**Kick-off: AC servo motor for machine-tool feed axes**

Builders of milling machines need a synchronous servo motor for their horizontal feed axes. They fit it, carry the warranty and replace it at their customers' works, so it must interchange with motors already there. Plan for 5,000 a year.

**Performance**
- 9.5 Nm at stall, 8 Nm at 2,000 rpm, 38 Nm peak. No holding brake.
- Rotor inertia at most 0.0015 kg m².
- No detent felt when the shaft turns slowly, since it marks the work.
- A belt pulls 900 N across the middle of the shaft end. Bearings last 20,000 h at 2,000 rpm.

**Fit**
- Flange located and bolted as FF130 of IEC 60072: pilot 110 j6 x 3.5, four M8 screws on a 130 mm circle, fitted from behind.
- Shaft end 24 k6 x 50, key 8 x 7 x 40, M8 centre hole.
- Body within 130 mm square. As delivered, the connectors stay within 110 mm of the axis and 320 mm behind the flange.
- At most 13.5 kg; one fitter lifts it.
- Existing M23 cables, six-contact power and twelve-contact signal, leave toward the rear.

**Drive**
- 600 V link, 3 x 0 to 400 V, 17 A peak.
- It reads a serial encoder or a resolver (7 V, 10 kHz), and a KTY84 temperature sensor. The slide has its own scale, so the motor reports angle within one turn only.

**Surroundings**
- 40 °C, coolant spray, oil at the flange; IP64. No cooling air or water.

**Service**
- Feedback device and connectors are replaced with the motor on the machine.

**Cost**
- Factory cost of 280 euros.

We have machining, winding, press, paint and assembly shops. Suppliers cover plastics, rubber, forgings, castings, profiles, fabrications, electronics and standard parts.

The designer's answer:

**What the shaft end asks for**

The belt sets the bearing loads. The bearing centres lie 21 and 222 mm behind the flange face, and the pull acts 25 mm in front of it. The front bearing carries 900 x 247 / 201 = 1,106 N and the rear one 206 N. At the root of the 24 mm end the bending stress is 22,500 / 1,357 = 17 MPa before notch effects, which is low against a fatigue limit of about 250 MPa for C45 steel. At 38 Nm the key presses on the shaft with 3,170 N over about 32 x 3 mm, or 33 MPa. Strength is not the difficulty; torque, heat and sealing in a small square are.

**Direct drive, and how big a rotor**

A 3:1 reducer would need only about 3.2 Nm from a motor at 6,000 rpm. It adds backlash at every reversal, another seal and more cost, so the shaft is driven directly.

The rotor is 60 mm across its magnets and 125 mm long. Stall torque then asks for a shear of 9.5 / (2π x 0.03² x 0.125) = 13 kPa in the gap, a normal level for a closed motor without a fan. The peak is 54 kPa, held briefly. Inertia grows with the fourth power of diameter, so I stop there. Core and shaft give 2.25 x 0.027² / 2 and the magnets 0.39 x 0.0285², together 0.0011 kg m²; the ends bring it to about 0.0013.

**Winding for 17 A and 400 V**

The stator has 18 slots for six poles and nine coils, each spanning three slots. Nine tooth coils would have shorter heads, but a winding factor of 0.87 against 1.0, and the current is limited. Sixty-two turns of 0.75 mm wire give an estimated 2.26 Nm/A, so 17 A makes 38 Nm before saturation. At 2,000 rpm the magnets induce an estimated 273 V, which leaves part of the drive's 400 V to push the current.

The coil heads lie in three planes and reach 30 mm past the stack. Folded PPSU film, which bears 155 °C, lines the slots, closes their mouths and parts the phases. Resin then bonds the winding. The KTY84 lies on a coil leg in a closed double sleeve.

**Taking out the detent**

With 18 slots, the magnets snap every 20 degrees. Slanted stator slots would cure that, but straight folded liners and wedges would no longer fit. So the rotor is stepped: five packets, each turned 4 degrees against the last.

The core's flux is steady, so plain DC01 sheet serves there: 50 sheets of 2.5 mm, where the stator needs 250 of 0.5 mm electrical steel. That is a fifth of the sheets to punch and stack. Three kinds of sheet give all five angles, because the front packets lie turned over.

Thirty neodymium arcs, 3 mm thick, are glued on. Each pulls outward with only 16 N at 2,000 rpm, but a loose one would jam the rotor, so a 0.4 mm glass bandage holds them. That leaves 0.6 mm of running clearance in the 62 mm bore.

**A body that holds the stator and keeps water out**

Clamping the bare stack between two end shields would save a housing, but every sheet edge would then need sealing. A die-cast housing 215 mm long with 1 degree of draft would change by 3.8 mm a side from end to end. An aluminium extrusion is straight, needs a cheap die and is simply bored.

The stack is 104.2 mm across in a 104 mm bore. At 180 °C the housing opens enough to drop over it. At 130 °C, its hottest in use, 0.08 mm of the fit is left. It presses with about 5 MPa, and at a friction of 0.1 that carries 0.5 x π x 104 x 123 x 52 N mm, about 1,000 Nm.

The M8 mounting screws must pass the body's corners. The extrusion has a channel in each corner, and turning the front 35 mm down to 129 mm opens them. The channel floor stands 8.35 mm from the screw's axis, and a 16 mm washer needs 8.

Both end shields are die-cast A380, since 5,000 a year pays for the dies and most of the screw bosses, ribs and pockets then come free. The flange face, spigots and seats carry 0.3 mm for turning. Four M5 screws at 4 Nm tie each shield to the housing. With about 4,000 N each, friction at 60 mm radius carries 4 x 4,000 x 0.15 x 0.06 = 144 Nm against the peak of 38.

**Bearings that follow the heat**

The front bearing is fixed, which keeps the shaft end in place. A 6206 follows from the shaft: 24 mm end, 28 mm seal land, 30 mm seat. With a catalogue rating near 19.5 kN its life is (19,500 / 1,106)³ million turns, about 45,000 h at 2,000 rpm. A stamped retainer holds its outer ring, and a circlip its inner one.

Over 201 mm, aluminium outgrows steel by about 0.2 mm per 100 K. The rear 6204 therefore slides in its seat against a 130 N wave spring.

**Angle feedback in a hot end**

An encoder would bring electronics into the hot end beside the winding, and resolution that the slide's scale makes needless. A frameless two-pole resolver has neither electronics nor bearings, and costs less. Its rotor is clamped to the shaft by one M5 screw; its stator turns in its pocket until the zero is set, and three clamps then hold it.

**Sealing and leads**

A lip seal faces the machine's oil on an induction-hardened land. O-rings seal both shields and both connectors, sealing washers the retainer's screws, and a foam gasket the cover.

Three phase leads run from the rear coil heads to a socket that snaps into the rear shield. The power connector comes wired to the matching plug, with slack round the resolver. Sensor and resolver have keyed plugs of their own. The earth lead goes straight to a screw in the shield, with no plug between.

**Order of assembly**

1. The stator is wound, impregnated and lowered into the warm housing from the rear.
2. The front bearing and retainer go into the front shield on the bench.
3. Shaft, packets, magnets, bandage and rear bearing make the rotor. The front shield is pressed on by the bearing's inner ring, and the circlip goes in through the seal's seat.
4. The rotor enters from the front; the rear shield closes the other end, and the shaft seal follows.
5. Resolver, earth lug, connectors, plugs and cover finish the rear.

For service, four screws free the cover. The resolver and both connectors then come out without touching a bearing. A new resolver needs its zero set again.

**Check against the brief**

- Stall, rated and peak torque: to be tested. The peak has only 1% in hand, so saturation at 17 A has to be worked out first. At stall the hot copper, at an estimated 4.7 ohms a phase, loses 3 x 4.2² x 4.7 = 250 W. The body's sides, 0.12 m² at 12 W/m²K and 90 K above the air, shed 130 W. The rest, over 100 W, must leave through the flange, so the rating depends on a good metal mount; what heat it can take must be asked of the buyer.
- Inertia: met by estimate, 0.0013 kg m² against 0.0015.
- Detent: five steps of 4 degrees divide one 20 degree slot evenly; to be tested.
- Belt load: met. 17 MPa of bending and, at peak torque, 14 MPa of shear at the shaft's root, each tripled for the notch, combine to 89 MPa against 250. Bearing life: about 45,000 h by rating against 20,000, but not shown for the grease, whose life at the bearing's temperature is to be worked out and tested.
- Flange, shaft end, key and cables: met in size, with a 110 x 3.5 pilot, 130 circle, 24 x 50 end, 8 x 7 x 40 key and M23 barrels to the rear. The washers have only 0.35 mm to spare at the housing and 0.15 mm at the shield's fillet. A screw can shift 0.5 mm in its hole, more than either gap, so the holes' position tolerances must be checked against those gaps before release.
- Size: met. The body is 116 mm square against 130; with transport caps on, the connectors reach 93 mm above the axis, 100 mm from it at their outer edges against 110, and 290 mm behind the flange against 320.
- Mass: met by estimate, between 11 and 12 kg against 13.5.
- Drive: 17 A and 273 V induced, by estimate; the voltage under load is to be tested. The 7 V, 10 kHz resolver and the KTY84 match its inputs.
- IP64 and oil at the flange: to be tested. The cover's gasket has only about 1.9 mm of land at its narrowest.
- Service on the machine: met; the connectors lift off upward, so they need room above them, which the buyer has yet to confirm.
- Cost: not costed; a sum against the 280 euros is due before release. The extruded housing, die-cast shields, plain steel rotor sheets and resolver serve it.

Two more points remain. At the worst tolerances the hot shrink fit falls to about 0.02 mm, which still carries about 250 Nm against the peak of 38. The housing can reach 130 °C, so it carries warning labels; the burn hazard stays open until the buyer says whether a guard keeps hands off.

design.py (build123d, millimetres) builds the pieces and their assembly, and ends with product, the parts list, where each made piece names the folder of its shop programs. Its other words: bodies: what moves as one, the first standing still; joins: how the copies of a body hold; joints: a tree, each at 0 in the pose drawn; flexible: thin and springy; cables: drawn only; order: each copy with the way it comes from, and how far; show: about six seconds of the product at work; stands: false if it is held, hung or bolted down; mounted: what a wall, door or bench holds; in_place: wound, tied or threaded where it sits; carries: the load of its use; yearly: how many are made in a year; spec: the ratings, loads, sizes and flows of such a product; drives: what moves each axis. Part 1 of 2:

FILE: design.py
"""AC servo motor, frame 63: six poles, 9.5 Nm, 2,000 rpm, two-pole resolver, no brake.

Pieces round the shaft are built along z, which points to the drive end, with y up.
A station is a place along the shaft, measured from the flange face.
"""
from functools import cache
from math import atan2, cos, degrees, hypot, radians, sin, tan

from build123d import *


# ---- Outside
FRAME = 116
AXIS_HEIGHT = FRAME / 2
BEVEL = 12.5
EDGE_R = 1.5
FRONT_L, HOUSING_L, REAR_L, GASKET_GAP, COVER_T = 20, 215, 31, 1, 6
HOUSING_AT = -FRONT_L
REAR_AT = HOUSING_AT - HOUSING_L
COVER_AT = REAR_AT - REAR_L - GASKET_GAP
PAINT = "#46494f paint"

# ---- Flange FF130 to IEC 60072
PILOT_D, PILOT_H, PILOT_BORE = 110, 3.5, 105
MOUNT_CIRCLE, MOUNT_HOLE = 130, 9
EAR_T = 9.3
EAR_BEVEL = 12
EAR_RELIEF_AT, EAR_RELIEF_R = 55, 21.6  # its floor is flat under an M8 washer of 16

# ---- Screws. All but the earth screw take thread locker. The shields' take 4 Nm, the resolver's M5 1.5, M4 1 and M3 0.4
PITCH = {3: 0.5, 4: 0.7, 5: 0.8, 8: 1.25}
CLEARANCE = {3: 3.4, 4: 4.5, 5: 5.5}
CAP_HEAD = {3: (5.5, 2.5), 4: (7, 3), 5: (8.5, 4)}  # ISO 4762: diameter and socket
BUTTON_HEAD = {5: (9.5, 2.75, 3)}  # ISO 7380: diameter, height and socket
PAN_HEAD = {3: (5.6, 2.4), 4: (8, 3.1)}  # ISO 7045: diameter and height
DRILL_POINT = 140
LEAD_IN, SMALL_EDGE, REAM_STOCK = 0.5, 0.3, 0.2
TIE, TIE_FAR, TIE_NEAR, TIE_THREAD = 5, 53, 29, 14  # the screws that tie the shields to the housing
FRONT_TIES = [(TIE_FAR, TIE_NEAR), (-TIE_NEAR, TIE_FAR), (-TIE_FAR, -TIE_NEAR), (TIE_NEAR, -TIE_FAR)]
REAR_TIES = [(x * TIE_FAR, y * TIE_NEAR) for x, y in ((1, 1), (-1, 1), (-1, -1), (1, -1))]
FRONT_POCKET_W, FRONT_POCKET_H, FRONT_TIE_L = 10.5, 5.5, 25
REAR_POCKET_W, REAR_POCKET_H, REAR_TIE_L = 11.5, 7.5, 35
DOWEL_D, DOWEL_L, DOWEL_IN, DOWEL_PLAY, DOWEL_EDGE = 3, 10, 6, 0.1, 0.4  # a dowel clocks each shield
DOWEL_GRIP = 0.02  # pins are pressed into holes that are reamed this much under size
DOWEL_HOLE_L, DOWEL_ROOM = DOWEL_IN + 2, DOWEL_L - DOWEL_IN + 1
DOWEL_AT = (-19, -54)

# ---- Die castings
STOCK = 0.3
OUTER_DRAFT, INNER_DRAFT = 1.2, 3
CAST_R, FLOOR_R, SEAT_R = 1, 0.7, 0.6
MOUNT_CORE_D, TIE_CORE_D, TIE_CORE_DRAFT = 7.4, 4.2, 1.2

# ---- Housing
NECK_D, NECK_L = 129, 35
CHANNEL_AT, CHANNEL_R, CHANNEL_WALL = 53, 18.3, 2.5  # 8.3 from a mounting screw's axis, so that an M8 head and its washer pass
SEAM = 0.6
EXTRUDED_BORE, FRONT_REGISTER, REAR_REGISTER, REGISTER_L = 101, 102, 105, 10
SPIGOT_L, SPIGOT_WALL, SPIGOT_PLAY = 8, 4, 0.03
RING_CORD, GROOVE_W, GROOVE_DEPTH, GROOVE_AT = 2, 2.7, 1.55, 4  # O-rings on the spigots
FRONT_RING, REAR_RING = (98, RING_CORD), (101, RING_CORD)
RING_LEAD = (0.5, 1.5)  # rise and run of the lead-in
RELIEF_DEPTH, RELIEF_FLAT, RELIEF_RAMP = 0.4, 0.8, 1.2  # at the stator's shoulder

# ---- Stator: 18 slots, nine coils of 62 turns of 0.75 mm wire, in star
STATOR_D, STATOR_BORE, STACK_L = 104, 62, 125
SHRINK_FIT = 0.2  # the housing goes on at 180 C; at 130 C, its hottest in use, 0.08 is left
SHEET_T = 0.5
SHEETS = round(STACK_L / SHEET_T)
STACK_AT = -68
STACK_END = STACK_AT - STACK_L
SLOTS, TOOTH_W, SLOT_MOUTH, SLOT_TOP, SLOT_BOTTOM, SLOT_R, TIP_R = 18, 5.2, 2.5, 32, 44.5, 2.5, 0.4
SLOT_ANGLE = 360 / SLOTS
SLOT_ANGLES = [SLOT_ANGLE * (k + 0.5) for k in range(SLOTS)]
WELD_GROOVES, WELD_GROOVE_R = 6, 1.5
LINER_T, LINER_PLAY, LINER_OUT = 0.25, 0.05, 3  # resin fills the play
WEDGE_T, WEDGE_R, WEDGE_LAP = 0.35, 0.75, 4  # a channel under the tooth tips, whose legs lap the liner
COIL_SPAN, BUNDLE_D, LEG_R, HEAD_BEND, GATHER_L = 3 * SLOT_ANGLE, 7.4, 36.5, 4, 4  # the heads stay 2.6 clear of the housing
SEPARATOR_D, SEPARATOR_BORE, SEPARATOR_T = 98, 82, 0.25
FLAP_W, FLAP_L, FLAP_R = 10, 7.4, 0.5  # folded down between a head and each leg that crosses it
FLAP_ANGLES = [120 * k + way * SLOT_ANGLE / 2 for k in range(3) for way in (1, -1)]
LACING_D, LACING_BEND, LACING_BORE = 0.6, 1, 80
# U, V, W turns the shaft clockwise, seen on its end (IEC 60034-8); the resolver counts up the same way
PHASES = {"U": (200, 0), "V": (160, 2), "W": (120, 1)}  # the middle of the first coil, and the plane of the heads
SENSOR_D, SENSOR_L, SLEEVE_D, SLEEVE_BED = 3, 12, 5, 0.3  # the closed sleeve is 0.7 thick where it lies on the coil
SENSOR_ANGLE = 70  # on the leg that ends in the star point

# ---- Rotor: five packets with six magnets each, north and south by turns, skewed by one slot
POLES, PACKETS, MAGNET_T, MAGNET_ARC = 6, 5, 3, 48
CORE_D, CORE_BORE, CORE_FIT = 54, 32, 0.06  # on a straight knurl, which also keeps the warm end rings tight
CORE_LEAD_D, CORE_LEAD_L = 31.8, 6  # a packet is centred here, and its tab is in the groove, before it meets the knurl
CORE_GROOVE_W, CORE_GROOVE_DEPTH, TAB_W, TAB_H = 5, 2.5, 4.8, 2
CORE_SHEET_T = 2.5
PACKET_L = STACK_L / PACKETS
PACKET_SHEETS = round(PACKET_L / CORE_SHEET_T)
NIB_W, NIB_H, CORE_HOLE, CORE_HOLE_AT = 5.2, 1, 5, 21.5
MAGNET_PLAY = 1  # along the shaft, for the scatter of sheets and magnets
MAGNET_L = PACKET_L - MAGNET_PLAY
SKEW_STEP = SLOT_ANGLE / PACKETS
SHEET_SKEW = {"Middle": 0, "Inner": SKEW_STEP, "Outer": 2 * SKEW_STEP}  # from the tab to a pole; the front packets lie turned over
ROTOR_D = CORE_D + 2 * MAGNET_T
BANDAGE_T, BANDAGE_LAP = 0.4, 2.5
END_RING_D, END_RING_L, END_RING_STEP = 61, 6, 3

# ---- Bearings and seal
FRONT_BEARING, FRONT_BEARING_AT = (30, 62, 16), -13  # 6206, the fixed one
REAR_BEARING, REAR_BEARING_AT = (20, 47, 14), -215  # 6204, which slides
BEARING_FIT, BEARING_PLAY, BEARING_EDGE, SHIELD_T = 0.012, 0.02, 0.6, 0.5
BALL_SHARE, LAND_SHARE = 0.15, 1.2  # a ball's radius to outside less bore, and the gap between the rings to that radius
SEAL, SEAL_AT, SEAL_LIP, SEAL_GRIP, SEAL_WALL, SEAL_EDGE = (28, 47, 7), -1, 0.2, 0.2, 2, 0.6  # its open side faces the machine's oil
DUST_LIP_AT, DUST_LIP = 0.5, 0.1
CLIP_GROOVE_D, CLIP_GROOVE_W, CLIP_T, CLIP_D, CLIP_OFFSET = 28.6, 1.6, 1.5, 34.4, 0.6  # DIN 471
CLIP_LUG_W, CLIP_LUG_H, CLIP_HOLE, CLIP_HOLES_APART, CLIP_GAP = 11, 5.5, 2, 6, 1.5
WAVE_D, WAVE_BORE, WAVE_T, WAVE_ROOM, WAVE_SET, WAVES = 46.3, 38.7, 0.46, 2, 0.2, 4
RETAINER_D, RETAINER_T, RETAINER_BORE, RETAINER_CIRCLE = 94, 5, 55, 82  # 115 MPa under its four screws
PEG_D, PEG_IN, PEG_DRAFT, PEG_HOLE, PEG_ANGLE = 4.5, 3, 2, 5, 25  # two pegs of the shield centre and clock it
RETAINER_SCREW, RETAINER_SCREW_L = 4, 20
SEALING_WASHER = (4.5, 7, 1)  # shuts each of these screws' holes
RETAINER_AT = FRONT_BEARING_AT - FRONT_BEARING[2]

# ---- Shaft: end to DIN 748, key to DIN 6885 A, centre hole to DIN 332
END_D, END_L, END_TAP, END_THREAD = 24, 50, 8, 19
END_FIT, KEY_FIT = 0.01, 0.03  # k6 on the end, P9 in the keyway
KEY_W, KEY_H, KEY_L, KEYWAY_DEPTH, KEY_ANGLE = 8, 7, 40, 4, 205
SEAL_LAND_L, COLLAR_D, TAIL_D, STUB_D, STUB_PLAY = 9, 36, 26, 17, 0.03  # the seal's land is induction hardened
STUB_SCREW, STUB_SCREW_L, STUB_THREAD = 5, 16, 14
SHAFT_CHAMFER, CENTRE_LAND = 1, 1

# ---- Front shield, inside
WEB_AT, WEB_T = -14, 4
FRONT_HUB_D, NOSE_D, NOSE_L, CONE_L, HUB_GAP = 71, 55, 5, 4, 0.5
SEAL_STOP_D, SEAL_STOP_T, OUTER_RING_STOP = 41, 2.5, 56  # the circlip goes in through the seal's stop
RIB_T, RIB_TOP = 3, -6
SKIRT_CORE_AT, SKIRT_CORE_D, SKIRT_CORE_L = (51.4, 28), 4.6, 18
ROOT_CORE_AT, ROOT_CORE_D, ROOT_CORE_L = (53.2, 21), 3, 8

# ---- Rear shield, inside
REAR_WALL, REAR_WEB, REAR_HUB_D, REAR_HUB_L, SPRING_FLOOR_BORE = 4, 3, 55, 21, 36
TIE_BOSS, COVER_BOSS, PLUG_RIB_W, PLUG_RIB_H, ROOM_R = 8, 4.2, 5.7, 9.5, 1.8
TIE_BOSS_STEPS = (19, 24, 33, 40.5)  # heights at which a screw's boss leaves the wall, stands full, and falls back
COVER_CORE_D, COVER_CORE_L = 2.5, 10
CORNER_CORE_AT, CORNER_CORE_D, CORNER_CORE_L = ((45, 50.5), (50.8, 44.8)), 4, 15.5
RIB_CORE_AT, RIB_CORE_L = (44.2, 52.2), 9
CORNER_CORES = [(x * across, y * up) for across, up in CORNER_CORE_AT for x in (1, -1) for y in (1, -1)]
RESOLVER_BOSS_D, RESOLVER_BOSS_H, POST_D, SPOT_FACE = 60, 12, 8, 9
CLAMP_CIRCLE, CLAMP_ANGLES, CLAMP_SCREW, CLAMP_SCREW_L, CLAMP_THREAD = 63, (75, 195, 315), 3, 10, 7.5
EARTH_AT, EARTH_SCREW, EARTH_SCREW_L, EARTH_THREAD = (-42, 2), 4, 8, 8

# ---- Keyed plugs and sockets in the rear room
PLUG_SIZES = {"Phase": (3, 5, 5), "Sensor": (2, 3, 3), "Resolver": (6, 2, 3)}  # poles, pitch and thickness
WEB_SOCKETS = {"Phase": (39, 255), "Sensor": (41, 345)}  # radius and angle of those that snap into the web
RESOLVER_SOCKET_AT, RESOLVER_SOCKET_ANGLE, RESOLVER_SOCKET_L = 19.5, 15, 8
SOCKET_L, SOCKET_WALL, SOCKET_RIM, SOCKET_PLAY = 14, 1.2, 1, 0.1
PLUG_IN, PLUG_GRIP, PLUG_KEY = 6, 5, 1
LATCH_W, LATCH_T, LATCH_AT, BARB_H, BARB_L = 3, 0.8, 3, 0.5, 2

# ---- Resolver, size 21
RESOLVER_D, RESOLVER_L, RESOLVER_RIM_L, RESOLVER_BACK_D, RESOLVER_ROTOR_D, RESOLVER_GAP = 52.4, 26, 13.5, 48, 32, 0.4
RESOLVER_PLAY = 0.03
CLAMP_D, CLAMP_HEEL_AT, CLAMP_T = 14, 2, 2.5
SPACER_D = 25
SPACER_L = REAR_BEARING_AT - REAR_BEARING[2] - REAR_AT
WASHER_D, WASHER_T = 22, 4
STUB_END = REAR_AT - RESOLVER_L + 1
LUG_D, LUG_T, LUG_NECK, LUG_BARREL, LUG_L = 8, 0.8, 3, 3.6, 14
LOCK_D, LOCK_BORE, LOCK_T = 9, 4.3, 0.5

# ---- Cover
COVER_W, COVER_R, COVER_EDGE_R = 114, 18, 0.8
COVER_SCREW, COVER_SCREW_AT, COVER_SINK_D, COVER_HEAD_D = 4, 46, 9.6, 8.96
COVER_SCREW_L, COVER_THREAD, COVER_SOCKET, COVER_SOCKET_L, COVER_WALL = 16, 11, 2.5, 1.8, 2.5
COVER_SCREWS = [(x * COVER_SCREW_AT, y * COVER_SCREW_AT) for x, y in ((1, 1), (-1, 1), (-1, -1), (1, -1))]
SINK_CORE_D, SINK_CORE_L = 3.6, 5
STOP_AT, STOP_D = 48, 8  # pads that the cover's screws clamp, and that set the gasket's squeeze to a third
COVER_PILOT_D, COVER_PILOT_H, COVER_RECESS_D = 101.6, 3, 96  # round, so that the cover seals in each of its four positions
GASKET_T, GASKET_INSET, GASKET_BORE, GASKET_NOTCH_AT, GASKET_NOTCH_R = 1.5, 0.5, 102, 43.7, 2  # stuck to the cover, round its pilot

# ---- M23 angled receptacles and their caps
PLUG_AT, PLUG_Y, PAD_H, PAD_STOCK = -251, 30, 0.8, 0.9
PAD_TOP = FRAME / 2 + PAD_H
BASE_W, BASE_T, BASE_R, PLUG_SCREW_SQUARE = 25.6, 2.2, 2.9, 19.8
PLUG_SCREW, PLUG_SCREW_L, PLUG_THREAD = 3, 8, 7
ELBOW_W, ELBOW_H, ELBOW_EDGE, FOOT_R, FLUTE_AT, FLUTE_R = 22, 32.3, 0.6, 1.2, 14, 9.2
BARREL_H, BARREL_D, BARREL_L, SCALLOP_R = 19.7, 23, 17.5, 3
COLLAR_AT, PLUG_COLLAR_D, POWER_COLLAR_L, SIGNAL_COLLAR_L = 14, 26, 2.5, 5
COLLAR_GAP, NECK_BLEND, PLAIN_L, THREAD_RELIEF = 1.2, 0.5, 4, (21, 2)
ELBOW_BORE, BARREL_BORE, INSERT_L, LEAD_HOLE, LEAD_HOLE_DEPTH = 15, 19, 6, 17, 12.5  # the inner plugs pass the lead holes
BASE_PILOT_D, BASE_PILOT_H = 16.8, 2
PASSAGE_W, PASSAGE_H, PASSAGE_R, ELBOW_ROOF = 12, 18, 4, 3
BASE_RING, BASE_GROOVE_D, BASE_GROOVE_W, BASE_GROOVE_DEPTH = (18, 1.5), 18.3, 2.1, 1.15  # its stretch keeps the ring in the groove
PIN_L, CRIMP_L, CRIMP_WALL, POWER_PIN, SIGNAL_PIN = 13, 4, 0.4, 2, 1
POWER_PINS = [(5.2, 90 + 60 * k) for k in range(6)]  # radius and angle
SIGNAL_PINS = [(6, 90 + 40 * k) for k in range(9)] + [(2.4, 30 + 120 * k) for k in range(3)]
CAP_D, CAP_L, CAP_RIM_D, CAP_RIM_L, CAP_DISH, CAP_R, CAP_DRAFT = 26.4, 20, 28.5, 3.3, 1, 0.5, 0.8
CAP_FLOOR, CAP_GRIP, CAP_GRIP_L = 1.5, 0.3, 3

# ---- Leads: 1.5 mm2 for power and earth, 0.14 mm2 for signals
POWER_LEAD_D, POWER_BEND, SIGNAL_LEAD_D, SIGNAL_BEND = 2.2, 7.5, 0.9, 4
SENSOR_LEAD_D = 1.4  # doubly insulated where they pass the winding
LINK_D, LINK_R, LINK_RISE, LINK_TURN, LEG_TOP = 1.2, 31, 6, 15, 2.3
CHORD_TURN, LANE_TURN = 16, 30  # degrees in which a phase lead reaches its lane's radius, and lies in the lane
INNER_LANE_AT, OUTER_LANE_AT = -226.5, -261  # the leads run round the shaft, long enough to be plugged with shield or connector held off
PHASE_LEADS = [("U", "red", 0, 39, 46, 2), ("V", "black", 1, 42.5, 38, 3), ("W", "blue", 2, 46, 35, 4)]  # colour, pole, both lanes' radii, contact
RESOLVER_LEADS = [("white", 10), ("yellow", 11), ("red", 5), ("black", 0), ("orange", 9), ("blue", 8)]  # colour and contact, pole by pole; green is kept for earth
SENSOR_LEADS = [("brown", 1, 4), ("grey", -1, 3)]  # colour, side and contact, pole by pole

# ---- Labels, without their print
LABEL_T, WARNING_SIDE, WARNING_R, DOT_D = 0.2, 29, 1, 20
SIDE_LABEL_AT, SIDE_LABEL_UP, TOP_LABEL_AT, DOT_AT = -173.5, 5, -179.5, -42.5
PLATE_L, PLATE_W, PLATE_R, PLATE_AT = 70, 35, 2, -180  # the rating plate, on the far side


# ---------------------------------------------------------------- Outlines and tools that several pieces share

def lean(depth, angle=INNER_DRAFT):
    """How far a drafted wall moves over that depth."""
    return abs(depth) * tan(radians(angle))


def polar(radius, angle):
    return radius * cos(radians(angle)), radius * sin(radians(angle))


def half_section(points, corner=0):
    """A profile of (radius, z) points, to be revolved about z."""
    with BuildSketch(Plane.XZ) as section:
        with BuildLine():
            if corner:
                FilletPolyline(*points, radius=corner, close=True)
            else:
                Polyline(*points, close=True)
        make_face()
    return section.sketch


def ring_section(bore, outside, low, high, edge=0.0):
    with BuildSketch(Plane.XZ) as section:
        with Locations((bore / 2, low)):
            Rectangle((outside - bore) / 2, high - low, align=Align.MIN)
        if edge:
            chamfer(section.vertices(), edge)
    return section.sketch


def frame_outline(width, bevel, top_stock=0.0, corner=EDGE_R):
    """The square with four bevelled corners."""
    half, flat = width / 2, width / 2 - bevel
    with BuildSketch() as outline:
        Polygon((half, flat), (flat - top_stock, half + top_stock), (top_stock - flat, half + top_stock), (-half, flat),
                (-half, -flat), (-flat, -half), (flat, -half), (half, -flat), align=None)
        if corner:
            fillet(outline.vertices(), corner)
    return outline.sketch


def screw_pockets(places, width):
    """Round-ended notches for screw heads, each open to the nearest side."""
    with BuildSketch() as pockets:
        for x, y in places:
            turn = (0 if x > 0 else 180) if abs(x) > abs(y) else (90 if y > 0 else 270)
            with Locations(Location((x, y), turn)):
                SlotCenterPoint((width / 2, 0), (0, 0), width)
    return pockets.sketch


def tap_drill(size):
    return round(size - PITCH[size], 1)


def drill_depth(size, thread):
    return thread + 3 * PITCH[size]


def blind_hole(d, depth, thread=None):
    """What a drill, and a tap after it, take out below z = 0."""
    core = d if thread is None else tap_drill(d)
    steps = [] if thread is None else [(d / 2, -thread), (core / 2, -thread)]
    tip = core / 2 / tan(radians(DRILL_POINT / 2))
    with BuildPart() as hole:
        revolve(half_section([(0, 0), (d / 2, 0), *steps, (core / 2, -depth), (0, -depth - tip)]), Axis.Z)
    return hole.part


def tapped_hole(size, thread):
    return blind_hole(size, drill_depth(size, thread), thread)


def from_behind(z):
    """A work plane at that z which faces the cover, with x and y as in the piece."""
    return lambda places: [Location((x, y, z), (180, 0, 0)) for x, y in places]


def spigot_cut(register, face, way):
    """What the lathe takes off round a spigot: its shoulder, its fit, the O-ring groove and the lead-in."""
    r, far = (register - SPIGOT_PLAY) / 2, FRAME
    floor = register / 2 - GROOVE_DEPTH
    points = [(far, 0), (r, 0), (r, GROOVE_AT - GROOVE_W / 2), (floor, GROOVE_AT - GROOVE_W / 2), (floor, GROOVE_AT + GROOVE_W / 2),
              (r, GROOVE_AT + GROOVE_W / 2), (r, SPIGOT_L - LEAD_IN), (r - LEAD_IN, SPIGOT_L), (r - SPIGOT_WALL - 2, SPIGOT_L),
              (r - SPIGOT_WALL - 2, SPIGOT_L + 1), (far, SPIGOT_L + 1)]
    return half_section([(x, face + way * z) for x, z in points])


def seat_cut(d, mouth, floor):
    """A bored seat with its lead-in."""
    way = 1 if mouth > floor else -1
    return half_section([(0, floor), (d / 2, floor), (d / 2, mouth - way * LEAD_IN), (d / 2 + 2 * LEAD_IN, mouth + way * LEAD_IN), (0, mouth + way * LEAD_IN)])


# ---------------------------------------------------------------- Housing, shields and cover

def housing_profile():
    """The extruded section: a round bore and a channel in each corner."""
    with BuildSketch() as channels:
        with GridLocations(2 * CHANNEL_AT, 2 * CHANNEL_AT, 2, 2):
            Circle(CHANNEL_R)
        add(frame_outline(FRAME - 2 * CHANNEL_WALL, BEVEL - 2 * CHANNEL_WALL * (1 - tan(radians(22.5))) / 2, corner=0), mode=Mode.INTERSECT)
        fillet(channels.vertices(), CAST_R)
    with BuildSketch() as profile:
        add(frame_outline(FRAME, BEVEL))
        add(channels.sketch, mode=Mode.SUBTRACT)
        Circle(EXTRUDED_BORE / 2, mode=Mode.SUBTRACT)
    return profile.sketch


def housing_bore(relieved=True):
    """Radius and z of the bore, from the front face to the rear one."""
    rise, run = RING_LEAD
    front, stator, rear = FRONT_REGISTER / 2, STATOR_D / 2, REAR_REGISTER / 2
    stop, step = STACK_AT - HOUSING_AT, REGISTER_L - HOUSING_L
    relief = [(stator + RELIEF_DEPTH, stop), (stator + RELIEF_DEPTH, stop - RELIEF_FLAT), (stator, stop - RELIEF_FLAT - RELIEF_RAMP)]
    return [(front + rise, 0), (front, -run), (front, stop), *(relief if relieved else [(stator, stop)]), (stator, step + run), (rear, step), (rear, run - HOUSING_L), (rear + rise, -HOUSING_L)]


def make_housing():
    with BuildPart() as housing:
        extrude(housing_profile(), amount=-HOUSING_L)
        chamfer(housing.faces().sort_by(Axis.Z)[0].outer_wire().edges(), SEAM)
        revolve(half_section([(0, 0), *housing_bore(), (0, -HOUSING_L)]), Axis.Z, mode=Mode.SUBTRACT)
        # The neck opens the corner channels, and so gives room for the mounting screws
        revolve(ring_section(NECK_D, 2 * FRAME, -NECK_L, 0), Axis.Z, mode=Mode.SUBTRACT)
        with Locations(*FRONT_TIES, *from_behind(-HOUSING_L)(REAR_TIES)):
            add(tapped_hole(TIE, TIE_THREAD), mode=Mode.SUBTRACT)
        with Locations(DOWEL_AT, *from_behind(-HOUSING_L)([DOWEL_AT])):
            add(blind_hole(DOWEL_D - REAM_STOCK, DOWEL_HOLE_L), mode=Mode.SUBTRACT)
            Hole((DOWEL_D - DOWEL_GRIP) / 2, DOWEL_IN)
    return housing.part


PEGS = [polar(RETAINER_CIRCLE / 2, PEG_ANGLE + 180 * k) for k in range(2)]


@cache
def front_casting():
    """The front shield as it leaves the die, which parts at the flange face."""
    web_back, hub_end = WEB_AT - WEB_T, RETAINER_AT + HUB_GAP
    spigot_end, back = -FRONT_L - SPIGOT_L - STOCK, -FRONT_L - STOCK
    seal_floor = SEAL_AT - SEAL[2] + STOCK
    stop_back = SEAL_AT - SEAL[2] - SEAL_STOP_T
    pilot, recess, spigot = PILOT_D / 2 + STOCK, PILOT_BORE / 2, FRONT_REGISTER / 2 + STOCK
    room, hub, nose = FRONT_REGISTER / 2 - SPIGOT_WALL - 1, FRONT_HUB_D / 2, NOSE_D / 2
    seal, seat, stop = SEAL[1] / 2 - STOCK, FRONT_BEARING[1] / 2 - STOCK, OUTER_RING_STOP / 2
    top = PILOT_H + STOCK
    with BuildPart() as casting:
        with BuildSketch(Plane.XY.offset(STOCK)):
            add(frame_outline(FRAME, EAR_BEVEL))
        extrude(amount=back - STOCK, taper=OUTER_DRAFT)
        # Reliefs behind the ears
        with Locations((0, 0, back)), GridLocations(2 * EAR_RELIEF_AT, 2 * EAR_RELIEF_AT, 2, 2):
            add(drafted_pin(2 * EAR_RELIEF_R, -EAR_T - back, FLOOR_R), mode=Mode.SUBTRACT)
        # Pilot and spigot
        revolve(half_section([(0, top), (pilot, top), (pilot + lean(top, 2), STOCK + FLOOR_R), (pilot + FLOOR_R, STOCK), (pilot, back), (spigot + CAST_R, back), (spigot + lean(SPIGOT_L, 2), back - CAST_R),
                              (spigot, spigot_end), (0, spigot_end)]), Axis.Z)
        # The recess round the nose, and the seal's pocket
        revolve(half_section([(0, top + 2), (recess + lean(2), top + 2), (recess - lean(top - WEB_AT, 2), WEB_AT), (hub, WEB_AT),
                              (hub - lean(CONE_L), SEAL_AT - NOSE_L - CONE_L), (nose + lean(NOSE_L), SEAL_AT - NOSE_L), (nose, SEAL_AT),
                              (seal, SEAL_AT), (seal - lean(SEAL[2]), seal_floor), (0, seal_floor)], CAST_R), Axis.Z, mode=Mode.SUBTRACT)
        # Ribs from the nose to the ears
        with PolarLocations(nose - 1, 4, 45):
            add(front_rib(recess - nose + 2))
        # The room behind the web, and the bearing's pocket
        revolve(half_section([(0, spigot_end - 2), (room + lean(spigot_end - 2 - web_back), spigot_end - 2), (room, web_back),
                              (hub, web_back), (hub - lean(hub_end - web_back), hub_end), (seat, hub_end),
                              (seat - lean(FRONT_BEARING[2], 1.5), FRONT_BEARING_AT - STOCK), (stop, FRONT_BEARING_AT - STOCK),
                              (stop - lean(3), stop_back), (0, stop_back)], CAST_R), Axis.Z, mode=Mode.SUBTRACT)
        with Locations(*from_behind(web_back + 1)(PEGS)):
            add(drafted_pin(PEG_D, web_back + 1 - RETAINER_AT + PEG_IN, CAST_R, PEG_DRAFT))
        fillet(casting.edges(Select.NEW).filter_by_position(Axis.Z, web_back, web_back), FLOOR_R)
        with Locations((0, 0, stop_back - 1)):
            add(drafted_pin(SEAL_STOP_D, SEAL_STOP_T + 3), mode=Mode.SUBTRACT)
        with Locations((0, 0, -EAR_T)), PolarLocations(MOUNT_CIRCLE / 2, 4, 45):
            add(drafted_pin(MOUNT_CORE_D, EAR_T + STOCK), mode=Mode.SUBTRACT)
        # Cores for the screw holes, and blind ones where the skirt has no screw
        with Locations((0, 0, back)), Locations(*FRONT_TIES):
            add(drafted_pin(TIE_CORE_D, -FRONT_POCKET_H - back, angle=TIE_CORE_DRAFT), mode=Mode.SUBTRACT)
        with Locations((0, 0, back)), PolarLocations(0, 4), Locations(SKIRT_CORE_AT[::-1]):
            add(drafted_pin(SKIRT_CORE_D, SKIRT_CORE_L, CAST_R, 2.5), mode=Mode.SUBTRACT)
        with Locations((0, 0, back)), PolarLocations(0, 4), Locations(ROOT_CORE_AT):
            add(drafted_pin(ROOT_CORE_D, ROOT_CORE_L, FLOOR_R), mode=Mode.SUBTRACT)
        add(front_pockets(), mode=Mode.SUBTRACT)
    return casting.part


def drafted_pin(d, length, corner=0, angle=INNER_DRAFT):
    """A core pin or boss that stands on z = 0 and narrows to d at its tip."""
    with BuildPart() as pin:
        Cone(d / 2 + lean(length, angle), d / 2, length, align=(Align.CENTER, Align.CENTER, Align.MIN))
        if corner:
            fillet(pin.edges().filter_by(GeomType.CIRCLE).sort_by(Axis.Z)[-1], corner)
    return pin.part


def front_rib(length):
    """It runs along x, and its foot is sunk in the web."""
    top, root = RIB_T / 2, RIB_T / 2 + lean(RIB_TOP - WEB_AT)
    side = [(top, RIB_TOP), (root, WEB_AT), (root + CAST_R, WEB_AT), (root + CAST_R, WEB_AT - 1)]
    with BuildPart() as rib:
        with BuildSketch(Plane.YZ) as section:
            Polygon(*side[::-1], *[(-y, z) for y, z in side], align=None)
            fillet(section.vertices().filter_by_position(Axis.X, -root - SMALL_EDGE / 2, root + SMALL_EDGE / 2), FLOOR_R)
        extrude(amount=length)
    return rib.part


def front_pockets():
    depth = FRONT_POCKET_H + PILOT_H + 2 * STOCK
    with BuildPart() as pockets:
        with BuildSketch(Plane.XY.offset(PILOT_H + 2 * STOCK)):
            add(screw_pockets(FRONT_TIES, FRONT_POCKET_W + 2 * lean(PILOT_H + 2 * STOCK)))
        extrude(amount=-depth, taper=INNER_DRAFT)
        fillet(pockets.edges().group_by(Axis.Z)[0], SEAT_R)
    return pockets.part


def make_front_shield():
    pilot = PILOT_D / 2
    with BuildPart() as shield:
        add(front_casting())
        # Flange face and pilot
        revolve(half_section([(FRAME, 0), (pilot, 0), (pilot, PILOT_H - LEAD_IN), (pilot - LEAD_IN, PILOT_H), (0, PILOT_H),
                              (0, PILOT_H + 1), (FRAME, PILOT_H + 1)]), Axis.Z, mode=Mode.SUBTRACT)
        revolve(spigot_cut(FRONT_REGISTER, -FRONT_L, -1), Axis.Z, mode=Mode.SUBTRACT)
        revolve(seat_cut(SEAL[1], SEAL_AT, SEAL_AT - SEAL[2]), Axis.Z, mode=Mode.SUBTRACT)
        revolve(seat_cut(FRONT_BEARING[1], RETAINER_AT + HUB_GAP, FRONT_BEARING_AT), Axis.Z, mode=Mode.SUBTRACT)
        with Locations(*from_behind(-EAR_T)([polar(MOUNT_CIRCLE / 2, 45 + 90 * k) for k in range(4)])):
            CounterSinkHole(MOUNT_HOLE / 2, MOUNT_HOLE / 2 + LEAD_IN, counter_sink_angle=90)
        with Locations(*FRONT_TIES):
            Hole(CLEARANCE[TIE] / 2)
        with PolarLocations(RETAINER_CIRCLE / 2, 4):
            Hole(CLEARANCE[RETAINER_SCREW] / 2)
        with Locations(*from_behind(-FRONT_L)([DOWEL_AT])):
            add(blind_hole(DOWEL_D + DOWEL_PLAY, DOWEL_ROOM), mode=Mode.SUBTRACT)
    return shield.part


CLAMPS = [polar(CLAMP_CIRCLE / 2, angle) for angle in CLAMP_ANGLES]
PLUG_SCREWS = [(side * PLUG_Y + x * PLUG_SCREW_SQUARE / 2, PLUG_AT + z * PLUG_SCREW_SQUARE / 2)
               for side in (-1, 1) for x, z in ((1, 1), (-1, 1), (-1, -1), (1, -1))]  # across, and station


@cache
def room_outline():
    """The mouth of the rear shield's room: thick corners, bosses and ribs take the screws."""
    wall, tie, corner, rib = FRAME / 2 - REAR_WALL, TIE_FAR - TIE_BOSS, COVER_SCREW_AT - COVER_BOSS, FRAME / 2 - PLUG_RIB_H
    inner, outer = PLUG_Y - PLUG_SCREW_SQUARE / 2, PLUG_Y + PLUG_SCREW_SQUARE / 2
    side = [*zip((wall, tie, tie, wall - REAR_WALL / 2), TIE_BOSS_STEPS), (corner, corner + LEAD_IN)]
    lower = [(corner, -wall), *[(x, -y) for x, y in reversed(side)]]
    upper = [*side, (corner - 1, rib - 1), (outer - PLUG_RIB_W / 2, rib + 1), (outer - PLUG_RIB_W / 2, wall),
             (inner + PLUG_RIB_W / 2, wall), (inner + PLUG_RIB_W / 2, rib), (inner - PLUG_RIB_W / 2, rib), (inner - PLUG_RIB_W / 2, wall)]
    with BuildSketch() as room:
        with BuildLine():
            FilletPolyline(*lower, *upper, *[(-x, y) for x, y in reversed(lower + upper)], radius=ROOM_R, close=True)
        make_face()
    return room.sketch


def room_core(depth, draft):
    """The steel that forms that room, from z = 0 to its floor."""
    with BuildPart() as core:
        with BuildSketch():
            add(room_outline())
        with BuildSketch(Plane.XY.offset(depth)):
            add(room_outline())
            offset(amount=-lean(depth, draft))
        loft(ruled=True)
        fillet(core.edges().group_by(Axis.Z)[-1], FLOOR_R)
    return core.part


def socket_outline(name, more=0.0):
    """A socket's body, with its poles along x."""
    poles, pitch, thickness = PLUG_SIZES[name]
    with BuildSketch() as outline:
        RectangleRounded(poles * pitch + 2 * (SOCKET_WALL + more), thickness + 2 * (SOCKET_WALL + more), SOCKET_WALL + more)
    return outline.sketch


def rear_pockets():
    with BuildPart() as pockets:
        with BuildSketch(Plane.XY.offset(-REAR_L - STOCK)):
            add(screw_pockets(REAR_TIES, REAR_POCKET_W))
        extrude(amount=REAR_POCKET_H + STOCK, taper=INNER_DRAFT)
        fillet(pockets.edges().group_by(Axis.Z)[-1], SEAT_R)
    return pockets.part


@cache
def rear_casting():
    """The rear shield as it leaves the die, which parts at the face toward the housing."""
    back, boss_end, spigot_end = -REAR_L - STOCK, -RESOLVER_BOSS_H - STOCK, SPIGOT_L + STOCK
    spigot, room = REAR_REGISTER / 2 + STOCK, REAR_REGISTER / 2 - SPIGOT_WALL - 1
    hub, seat, boss, pocket = REAR_HUB_D / 2, REAR_BEARING[1] / 2 - STOCK, RESOLVER_BOSS_D / 2, RESOLVER_D / 2 - STOCK
    spring_floor = SPACER_L - WAVE_ROOM + STOCK
    with BuildPart() as casting:
        with BuildSketch(Plane.XY.offset(STOCK)):
            add(frame_outline(FRAME, BEVEL, top_stock=PAD_H + PAD_STOCK))
        extrude(amount=back - STOCK, taper=1)
        chamfer(casting.edges().group_by(Axis.Z)[0], SEAM + STOCK)
        with Locations((0, 0, back)):
            add(room_core(-REAR_WEB - back, 2), mode=Mode.SUBTRACT)
        # Spigot, bearing hub and resolver boss
        revolve(half_section([(room - CAST_R, -1), (room - CAST_R, STOCK), (room, STOCK + CAST_R), (room + lean(SPIGOT_L), spigot_end), (spigot, spigot_end),
                              (spigot + lean(SPIGOT_L, 2), STOCK + CAST_R), (spigot + CAST_R, STOCK), (spigot + CAST_R, -1)]), Axis.Z)
        revolve(half_section([(0, REAR_HUB_L), (hub, REAR_HUB_L), (hub + lean(REAR_HUB_L, 2), STOCK), (boss + 3, STOCK), (boss + 3, -REAR_WEB),
                              (boss + lean(boss_end + REAR_WEB), -REAR_WEB), (boss, boss_end), (0, boss_end)], CAST_R), Axis.Z)
        # Posts for the clamps, the earth screw and the dowel
        with Locations(*from_behind(-1)([*CLAMPS, EARTH_AT])):
            add(drafted_pin(POST_D, -boss_end - 1))
        fillet(casting.edges(Select.NEW).filter_by_position(Axis.Z, -REAR_WEB, -REAR_WEB).sort_by_distance((*EARTH_AT, -REAR_WEB))[0], FLOOR_R)
        with Locations(*from_behind(-1)([DOWEL_AT])):
            add(drafted_pin(2 * DOWEL_D, DOWEL_IN + 1, CAST_R))
        with Locations((0, 0, boss_end)):
            add(drafted_pin(2 * (pocket - lean(RESOLVER_BOSS_H, 2)), RESOLVER_BOSS_H, CAST_R, 2), mode=Mode.SUBTRACT)
        with Locations(*from_behind(REAR_HUB_L)([(0, 0)])):
            add(drafted_pin(2 * (seat - lean(REAR_HUB_L - spring_floor, 1.5)), REAR_HUB_L - spring_floor, CAST_R, 1.5), mode=Mode.SUBTRACT)
        with Locations((0, 0, -1)):
            add(drafted_pin(SPRING_FLOOR_BORE, spring_floor + 2), mode=Mode.SUBTRACT)
        with Locations(*from_behind(STOCK)(CORNER_CORES)):
            add(drafted_pin(CORNER_CORE_D, CORNER_CORE_L, CAST_R), mode=Mode.SUBTRACT)
        add(rear_pockets(), mode=Mode.SUBTRACT)
        # Windows for the sockets
        for name, (radius, angle) in WEB_SOCKETS.items():
            with BuildSketch(Plane.XY.offset(STOCK)):
                with Locations(Location(polar(radius, angle), angle + 90)):
                    add(socket_outline(name, SOCKET_PLAY))
            extrude(amount=-REAR_WEB - STOCK, taper=-OUTER_DRAFT, mode=Mode.SUBTRACT)
        with Locations((0, 0, back)), Locations(*COVER_SCREWS):
            add(drafted_pin(COVER_CORE_D, COVER_CORE_L, angle=2), mode=Mode.SUBTRACT)
        with Locations((0, RIB_CORE_AT[1], back)), GridLocations(2 * RIB_CORE_AT[0], 0, 2, 1):
            add(drafted_pin(COVER_CORE_D, RIB_CORE_L, FLOOR_R, 2), mode=Mode.SUBTRACT)
        with Locations((0, 0, REAR_POCKET_H - REAR_L)), Locations(*REAR_TIES):
            add(drafted_pin(TIE_CORE_D, REAR_L - REAR_POCKET_H + STOCK, angle=TIE_CORE_DRAFT), mode=Mode.SUBTRACT)
    return casting.part


def make_rear_shield():
    top = Plane((0, PAD_TOP, 0), x_dir=(1, 0, 0), z_dir=(0, 1, 0))
    with BuildPart() as shield:
        add(rear_casting())
        revolve(spigot_cut(REAR_REGISTER, 0, 1), Axis.Z, mode=Mode.SUBTRACT)
        revolve(seat_cut(REAR_BEARING[1] + BEARING_PLAY, REAR_HUB_L, SPACER_L - WAVE_ROOM), Axis.Z, mode=Mode.SUBTRACT)
        revolve(seat_cut(RESOLVER_D + RESOLVER_PLAY, -RESOLVER_BOSS_H, 0), Axis.Z, mode=Mode.SUBTRACT)
        # Faces for the gasket, the clamps and the earth lug, and the connectors
        split(bisect_by=Plane.XY.offset(-REAR_L), keep=Keep.TOP)
        with BuildSketch(Plane.XY.offset(-RESOLVER_BOSS_H)):
            with Locations(*CLAMPS, EARTH_AT):
                Circle(SPOT_FACE / 2)
        extrude(amount=-STOCK, mode=Mode.SUBTRACT)
        split(bisect_by=top, keep=Keep.BOTTOM)
        with Locations(*REAR_TIES):
            Hole(CLEARANCE[TIE] / 2)
        with Locations(*from_behind(-REAR_L)(COVER_SCREWS)):
            add(tapped_hole(COVER_SCREW, COVER_THREAD), mode=Mode.SUBTRACT)
        with Locations(*from_behind(-RESOLVER_BOSS_H)(CLAMPS)):
            add(tapped_hole(CLAMP_SCREW, CLAMP_THREAD), mode=Mode.SUBTRACT)
        with Locations(*from_behind(-RESOLVER_BOSS_H)([EARTH_AT])):
            add(tapped_hole(EARTH_SCREW, EARTH_THREAD), mode=Mode.SUBTRACT)
        with Locations(DOWEL_AT):
            add(blind_hole(DOWEL_D + DOWEL_PLAY, DOWEL_ROOM), mode=Mode.SUBTRACT)
        with Locations(top), Locations(*[(x, REAR_AT - station) for x, station in PLUG_SCREWS]):
            add(tapped_hole(PLUG_SCREW, PLUG_THREAD), mode=Mode.SUBTRACT)
        with Locations(top), Locations((-PLUG_Y, REAR_AT - PLUG_AT), (PLUG_Y, REAR_AT - PLUG_AT)):
            Hole(LEAD_HOLE / 2, LEAD_HOLE_DEPTH)
    return shield.part


@cache
def cover_casting():
    with BuildPart() as casting:
        with BuildSketch(Plane.XY.offset(STOCK)):
            RectangleRounded(COVER_W, COVER_W, COVER_R)
        extrude(amount=-COVER_T - STOCK, taper=2)
        fillet(casting.edges().group_by(Axis.Z)[0], COVER_EDGE_R)
        # The pilot, and the recess inside it
        pilot, recess, floor = COVER_PILOT_D / 2, COVER_RECESS_D / 2, COVER_WALL - COVER_T
        revolve(half_section([(0, 0), (pilot + STOCK, 0), (pilot + STOCK - lean(2), COVER_PILOT_H - 2 * LEAD_IN), (pilot - LEAD_IN, COVER_PILOT_H), (0, COVER_PILOT_H)]), Axis.Z)
        revolve(half_section([(0, floor), (recess - lean(COVER_PILOT_H - floor, 6), floor), (recess + lean(2, 6), COVER_PILOT_H + 2), (0, COVER_PILOT_H + 2)], CAST_R),
                Axis.Z, mode=Mode.SUBTRACT)
        with Locations((0, 0, STOCK)), GridLocations(2 * STOP_AT, 2 * STOP_AT, 2, 2):
            add(drafted_pin(STOP_D + STOCK, GASKET_GAP, angle=10))
        with Locations((0, 0, -COVER_T)), Locations(*COVER_SCREWS):
            add(drafted_pin(SINK_CORE_D, SINK_CORE_L, FLOOR_R), mode=Mode.SUBTRACT)
    return casting.part


def make_cover():
    with BuildPart() as cover:
        add(cover_casting())
        # The pilot and the stops, and the gasket's land round them
        revolve(ring_section(COVER_PILOT_D, 2 * FRAME, GASKET_GAP, COVER_PILOT_H), Axis.Z, mode=Mode.SUBTRACT)
        with BuildSketch():
            Rectangle(FRAME, FRAME)
            Circle(COVER_PILOT_D / 2, mode=Mode.SUBTRACT)
            with GridLocations(2 * STOP_AT, 2 * STOP_AT, 2, 2):
                Circle(STOP_D / 2, mode=Mode.SUBTRACT)
        extrude(amount=GASKET_GAP, mode=Mode.SUBTRACT)
        with Locations(*from_behind(-COVER_T)(COVER_SCREWS)):
            CounterSinkHole(CLEARANCE[COVER_SCREW] / 2, COVER_SINK_D / 2, counter_sink_angle=90)
    return cover.part


def make_cover_gasket():
    with BuildPart() as gasket:
        with BuildSketch():
            RectangleRounded(COVER_W - 2 * GASKET_INSET, COVER_W - 2 * GASKET_INSET, COVER_R)
            Circle(GASKET_BORE / 2, mode=Mode.SUBTRACT)
            with GridLocations(FRAME, FRAME, 2, 2):
                RectangleRounded(FRAME - 2 * GASKET_NOTCH_AT, FRAME - 2 * GASKET_NOTCH_AT, GASKET_NOTCH_R, mode=Mode.SUBTRACT)
        extrude(amount=GASKET_T)
    return gasket.part


# ---------------------------------------------------------------- Stator

def slot_half_width(x, inset=0.0):
    half = radians(SLOT_ANGLE / 2)
    return x * tan(half) - (TOOTH_W / 2 + inset) / cos(half)


def slot_section(top, inset=0.0, top_r=0.0):
    """A slot on the x axis, between teeth of even width."""
    bottom = SLOT_BOTTOM - inset
    with BuildSketch() as slot:
        Polygon((top, -slot_half_width(top, inset)), (bottom, -slot_half_width(bottom, inset)),
                (bottom, slot_half_width(bottom, inset)), (top, slot_half_width(top, inset)), align=None)
        fillet(slot.vertices().group_by(Axis.X)[-1], SLOT_R - inset)
        if top_r:
            fillet(slot.vertices().group_by(Axis.X)[0], top_r)
    return slot.sketch


def make_stator_sheet():
    with BuildPart() as sheet:
        with BuildSketch():
            Circle((STATOR_D + SHRINK_FIT) / 2)
            Circle(STATOR_BORE / 2, mode=Mode.SUBTRACT)
            with PolarLocations(0, SLOTS, SLOT_ANGLES[0]):
                add(slot_section(SLOT_TOP, top_r=TIP_R), mode=Mode.SUBTRACT)
            with PolarLocations(STATOR_BORE / 2, SLOTS, SLOT_ANGLES[0]):
                Rectangle(4 * (SLOT_TOP - STATOR_BORE / 2), SLOT_MOUTH, mode=Mode.SUBTRACT)
            with PolarLocations(STATOR_D / 2, WELD_GROOVES, SLOT_ANGLE):
                Circle(WELD_GROOVE_R, mode=Mode.SUBTRACT)
        extrude(amount=SHEET_T)
    return sheet.part


def make_slot_liner():
    """Folded film, which runs up both teeth to their tips."""
    with BuildPart() as liner:
        with BuildSketch():
            add(slot_section(SLOT_TOP + TIP_R, LINER_PLAY))
            add(slot_section(SLOT_TOP, LINER_PLAY + LINER_T), mode=Mode.SUBTRACT)
        extrude(amount=STACK_L / 2 + LINER_OUT, both=True)
    return liner.part


def wedge_section():
    with BuildSketch() as section:
        add(slot_section(SLOT_TOP, LINER_PLAY + LINER_T, WEDGE_R))
        add(slot_section(SLOT_TOP + WEDGE_T, LINER_PLAY + LINER_T + WEDGE_T, WEDGE_R - WEDGE_T), mode=Mode.SUBTRACT)
        split(bisect_by=Plane.YZ.offset(SLOT_TOP + TIP_R + WEDGE_LAP), keep=Keep.BOTTOM)
    return section.sketch


def make_slot_wedge():
    with BuildPart() as wedge:
        extrude(wedge_section(), amount=STACK_L / 2 + LINER_OUT, both=True)
    return wedge.part


def head_height(plane):
    """From the end of the stack to the middle of a coil's head."""
    return LINER_OUT + GATHER_L + HEAD_BEND + plane * (BUNDLE_D + SEPARATOR_T)

def make_coil(plane):
    """Two sides that fill their slots, and two heads that flare out over the yoke."""
    side_end, head = STACK_L / 2 + LINER_OUT, STACK_L / 2 + head_height(plane)
    round_from, flare = side_end + GATHER_L, LEG_R + HEAD_BEND
    head_r, onto = hypot(flare, HEAD_BEND) + HEAD_BEND, degrees(atan2(HEAD_BEND, flare))
    with BuildPart() as quarter:
        with BuildSketch():
            add(slot_section(SLOT_TOP, LINER_PLAY + LINER_T, WEDGE_R))
            add(wedge_section(), mode=Mode.SUBTRACT)
        extrude(amount=side_end)
        with BuildSketch(Plane.XY.offset(side_end)):
            add(slot_section(SLOT_TOP + WEDGE_T, LINER_PLAY + LINER_T + WEDGE_T, WEDGE_R - WEDGE_T))
        with BuildSketch(Plane.XY.offset(round_from)) as bundle:
            with Locations((LEG_R, 0)):
                Circle(BUNDLE_D / 2)
        loft(ruled=True)
        with BuildLine():
            if plane:
                Line((LEG_R, 0, round_from), (LEG_R, 0, head - HEAD_BEND))
            TangentArc((LEG_R, 0, head - HEAD_BEND), (flare, 0, head), tangent=(0, 0, 1))
            bend = TangentArc((flare, 0, head), (*polar(head_r, onto), head), tangent=(1, 0, 0))
            TangentArc(bend @ 1, (*polar(head_r, COIL_SPAN / 2), head), tangent=bend % 1)
        sweep(bundle.sketch)
    with BuildPart() as coil:
        add(quarter.part, rotation=(0, 0, -COIL_SPAN / 2))
        mirror(about=Plane.XZ)
        mirror(about=Plane.XY)
    return coil.part


def make_phase_separator():
    """The ring parts two planes of heads; its flaps part the heads under it from the legs that rise past them."""
    edge = SEPARATOR_BORE / 2
    with BuildPart() as flap:
        with BuildSketch(Plane.XZ):
            for more, mode in ((SEPARATOR_T, Mode.ADD), (0, Mode.SUBTRACT)):
                with Locations((edge, -FLAP_R)):
                    SlotCenterPoint((0, -FLAP_L), (0, 0), 2 * (FLAP_R + more), mode=mode)
            with Locations((edge, -FLAP_L)):
                Rectangle(FLAP_L, 2 * FLAP_L, align=(Align.MAX, Align.MIN), mode=Mode.INTERSECT)
        extrude(amount=FLAP_W / 2, both=True)
    with BuildPart() as separator:
        with BuildSketch():
            Circle(SEPARATOR_D / 2)
            RegularPolygon(edge, SLOTS, major_radius=False, mode=Mode.SUBTRACT)
        extrude(amount=SEPARATOR_T)
        for angle in FLAP_ANGLES:
            add(flap.part, rotation=(0, 0, angle))
    return separator.part


def make_temperature_sensor():
    with BuildPart() as sensor:
        with BuildSketch(Plane.XY.offset((SENSOR_D - SLEEVE_D) / 2)):
            Circle(SENSOR_D / 2)
        extrude(amount=(SLEEVE_D - SENSOR_D) / 2 - SENSOR_L)
    return sensor.part


def make_sensor_sleeve():
    """Closed at its tip, shrunk onto the sensor and its leads, and bedded against a coil's leg."""
    with BuildPart() as sleeve:
        with BuildSketch():
            Circle(SLEEVE_D / 2)
            with Locations(((SLEEVE_D + BUNDLE_D) / 2 - SLEEVE_BED, 0)):
                Circle(BUNDLE_D / 2, mode=Mode.SUBTRACT)
        extrude(amount=-SENSOR_L)
        add(make_temperature_sensor(), mode=Mode.SUBTRACT)
    return sleeve.part


# ---------------------------------------------------------------- Rotor

def shaft_steps():
    """Diameter and rear end of each step, from the drive end on."""
    core_from, core_to = STACK_AT + END_RING_L, STACK_END - END_RING_L - 2
    return [(END_D + END_FIT, 0), (SEAL[0], -SEAL_LAND_L), (FRONT_BEARING[0] + BEARING_FIT, RETAINER_AT), (COLLAR_D, core_from),
            (CORE_BORE + CORE_FIT, core_to), (CORE_LEAD_D, core_to - CORE_LEAD_L), (TAIL_D, REAR_BEARING_AT),
            (REAR_BEARING[0] + BEARING_FIT, REAR_BEARING_AT - REAR_BEARING[2] + LEAD_IN), (STUB_D - STUB_PLAY, STUB_END)]


def shaft_outline():
    """Radius and z from the drive end to the stub, with a chamfer on each outer corner."""
    steps = shaft_steps()
    tip = steps[0][0] / 2
    points = [(tip - SHAFT_CHAMFER, END_L), (tip, END_L - SHAFT_CHAMFER)]
    for (d, end), (after, _) in zip(steps, steps[1:]):
        if after > d:
            points += [(d / 2, end), (after / 2 - LEAD_IN, end), (after / 2, end - LEAD_IN)]
        elif d - after < 2 * LEAD_IN:
            points += [(d / 2, end + LEAD_IN), (after / 2, end)]
        else:
            points += [(d / 2, end + LEAD_IN), (d / 2 - LEAD_IN, end), (after / 2, end)]
    stub = steps[-1][0] / 2
    return points + [(stub, STUB_END + LEAD_IN), (stub - LEAD_IN, STUB_END)]


def make_shaft():
    with BuildPart() as shaft:
        revolve(half_section([(0, END_L), *shaft_outline(), (0, STUB_END)]), Axis.Z)
        revolve(ring_section(CLIP_GROOVE_D, COLLAR_D, FRONT_BEARING_AT, FRONT_BEARING_AT + CLIP_GROOVE_W), Axis.Z, mode=Mode.SUBTRACT)
        with BuildSketch(Plane.YZ.offset(END_D / 2 - KEYWAY_DEPTH)):
            with Locations((0, END_L / 2)):
                SlotOverall(KEY_L, KEY_W - KEY_FIT, rotation=90)
        extrude(amount=KEY_H, mode=Mode.SUBTRACT)
        # The groove for the core's tabs, open to the rear
        with BuildSketch(Plane.YZ.offset(CORE_BORE / 2 - CORE_GROOVE_DEPTH)):
            SlotCenterPoint((0, (STACK_AT + REAR_BEARING_AT) / 2), (0, STACK_AT), CORE_GROOVE_W)
        extrude(amount=2 * CORE_GROOVE_DEPTH, mode=Mode.SUBTRACT)
        for place, size, thread in ((Location((0, 0, END_L)), END_TAP, END_THREAD), (Location((0, 0, STUB_END), (180, 0, 0)), STUB_SCREW, STUB_THREAD)):
            with Locations(place):
                add(tapped_hole(size, thread), mode=Mode.SUBTRACT)
                add(centre_sink(size), mode=Mode.SUBTRACT)
    return shaft.part


def centre_sink(size):
    """The 60 degree seat for a centre, in the mouth of a tapped hole."""
    with BuildPart() as sink:
        mouth = size / 2 + CENTRE_LAND
        revolve(half_section([(0, 0), (mouth, 0), (0, -mouth / tan(radians(30)))]), Axis.Z)
    return sink.part


def make_key():
    with BuildPart() as key:
        with BuildSketch():
            SlotOverall(KEY_L, KEY_W)
        extrude(amount=KEY_H)
        chamfer(key.edges().filter_by(Plane.XY), SMALL_EDGE)
    return key.part


def keyed_bore():
    with BuildSketch() as bore:
        Circle(CORE_BORE / 2)
        with Locations((CORE_BORE / 2, 0)):
            RectangleRounded(2 * TAB_H, TAB_W, TIP_R, mode=Mode.SUBTRACT)
    return bore.sketch


def make_rotor_sheet(skew):
    """The tab lies on x, and the poles are turned against it by skew."""
    with BuildPart() as sheet:
        with BuildSketch():
            Circle(CORE_D / 2)
            # Nibs that place the magnets, and holes for the stacking pins
            with PolarLocations(CORE_D / 2, POLES, 180 / POLES + skew):
                RectangleRounded(2 * NIB_H, NIB_W, TIP_R)
            with PolarLocations(CORE_HOLE_AT, POLES, skew):
                Circle(CORE_HOLE / 2, mode=Mode.SUBTRACT)
            add(keyed_bore(), mode=Mode.SUBTRACT)
        extrude(amount=CORE_SHEET_T)
    return sheet.part


def make_magnet():
    with BuildPart() as magnet:
        revolve(ring_section(CORE_D, ROTOR_D, 0, MAGNET_L), Axis.Z, MAGNET_ARC)
    return magnet.part


def end_ring_outline():
    rim, lap = END_RING_D / 2, ROTOR_D / 2
    return [(lap - LEAD_IN, 0), (lap, LEAD_IN), (lap, END_RING_STEP), (rim, END_RING_STEP), (rim, END_RING_L - LEAD_IN), (rim - LEAD_IN, END_RING_L)]


def make_end_ring():
    bore = CORE_BORE / 2
    with BuildPart() as ring:
        revolve(half_section([(bore, LEAD_IN), (bore + LEAD_IN, 0), *end_ring_outline(), (bore + LEAD_IN, END_RING_L), (bore, END_RING_L - LEAD_IN)]), Axis.Z)
    return ring.part


def make_bandage():
    with BuildPart() as bandage:
        revolve(ring_section(ROTOR_D, ROTOR_D + 2 * BANDAGE_T, -STACK_L - BANDAGE_LAP, BANDAGE_LAP), Axis.Z)
    return bandage.part


# ---------------------------------------------------------------- Bearings, seals and resolver

def ball_track(bearing):
    """Radius of the ball circle, and of a ball."""
    return (bearing[0] + bearing[1]) / 4, BALL_SHARE * (bearing[1] - bearing[0])


def make_inner_ring(bearing):
    bore, width, (track, ball) = bearing[0], bearing[2], ball_track(bearing)
    with BuildPart() as ring:
        revolve(ring_section(bore, 2 * track - LAND_SHARE * ball, 0, width), Axis.Z)
        chamfer(ring.edges().filter_by(GeomType.CIRCLE).group_by(SortBy.RADIUS)[0], BEARING_EDGE)
        with Locations((0, 0, width / 2)):
            Torus(track, ball + BEARING_PLAY, mode=Mode.SUBTRACT)
    return ring.part


def make_outer_ring(bearing):
    outside, width, (track, ball) = bearing[1], bearing[2], ball_track(bearing)
    land, lip = 2 * track + LAND_SHARE * ball, 2 * track - LAND_SHARE * ball + 2 * SHIELD_T
    with BuildPart() as ring:
        revolve(ring_section(land, outside, 0, width), Axis.Z)
        chamfer(ring.edges().filter_by(GeomType.CIRCLE).group_by(SortBy.RADIUS)[-1], BEARING_EDGE)
        with Locations((0, 0, width / 2)):
            Torus(track, ball)
        for low in (SHIELD_T, width - 2 * SHIELD_T):
            revolve(ring_section(lip, land, low, low + SHIELD_T), Axis.Z)
    return ring.part


def make_bearing_retainer():
    with BuildPart() as retainer:
        with BuildSketch():
            Circle(RETAINER_D / 2)
            Circle(RETAINER_BORE / 2, mode=Mode.SUBTRACT)
            with PolarLocations(RETAINER_CIRCLE / 2, 4):
                Circle(RETAINER_SCREW / 2, mode=Mode.SUBTRACT)
            with Locations(*PEGS):
                Circle(PEG_HOLE / 2, mode=Mode.SUBTRACT)
        extrude(amount=RETAINER_T)
    return retainer.part


def make_circlip():
    with BuildPart() as clip:
        with BuildSketch():
            with Locations((0, -CLIP_OFFSET)):
                Circle(CLIP_D / 2)
            with Locations((0, CLIP_GROOVE_D / 2 + CLIP_HOLE)):
                RectangleRounded(CLIP_LUG_W, CLIP_LUG_H, CLIP_HOLE)
                with GridLocations(CLIP_HOLES_APART, 0, 2, 1):
                    Circle(CLIP_HOLE / 2, mode=Mode.SUBTRACT)
                Rectangle(CLIP_GAP, 2 * CLIP_LUG_H, mode=Mode.SUBTRACT)
            Circle(CLIP_GROOVE_D / 2, mode=Mode.SUBTRACT)
        extrude(amount=CLIP_T)
    return clip.part


def make_wave_spring():
    swing, steps = (WAVE_ROOM + 2 * WAVE_SET - WAVE_T) / 2, 8
    with BuildPart() as wave:
        for k in range(steps + 1):
            angle = 360 / WAVES * k / steps
            height = WAVE_ROOM / 2 + swing * cos(radians(WAVES * angle))
            with BuildSketch(Plane.XZ.rotated((0, 0, angle))):
                with Locations(((WAVE_D + WAVE_BORE) / 4, height)):
                    Rectangle((WAVE_D - WAVE_BORE) / 2, WAVE_T)
        loft(ruled=True)
    with BuildPart() as spring:
        with PolarLocations(0, WAVES):
            add(wave.part)
    return spring.part


def make_shaft_seal():
    """Its closed back, with the dust lip, is at z = 0; both lips are drawn into the shaft."""
    lip, outside, width = SEAL[0] / 2 - SEAL_LIP, (SEAL[1] + SEAL_GRIP) / 2, SEAL[2]
    heel = lip + SEAL_WALL / 2
    with BuildPart() as seal:
        revolve(half_section([(heel, 0), (outside - SEAL_EDGE, 0), (outside, SEAL_EDGE), (outside, width), (outside - SEAL_WALL, width),
                              (outside - SEAL_WALL, SEAL_WALL), (heel + SEAL_WALL, SEAL_WALL), (heel + SEAL_WALL, width - SEAL_WALL / 2),
                              (heel, width - SEAL_WALL / 2), (lip, width - SEAL_WALL), (heel, width - 2 * SEAL_WALL),
                              (heel, 3 * DUST_LIP_AT), (SEAL[0] / 2 - DUST_LIP, DUST_LIP_AT)]), Axis.Z)
    return seal.part


def make_sealing_washer():
    bore, outside, thickness = SEALING_WASHER
    with BuildPart() as washer:
        revolve(ring_section(bore, outside, 0, thickness), Axis.Z)
    return washer.part


def make_o_ring(bore, cord):
    with BuildPart() as ring:
        Torus((bore + cord) / 2, cord / 2)
    return ring.part
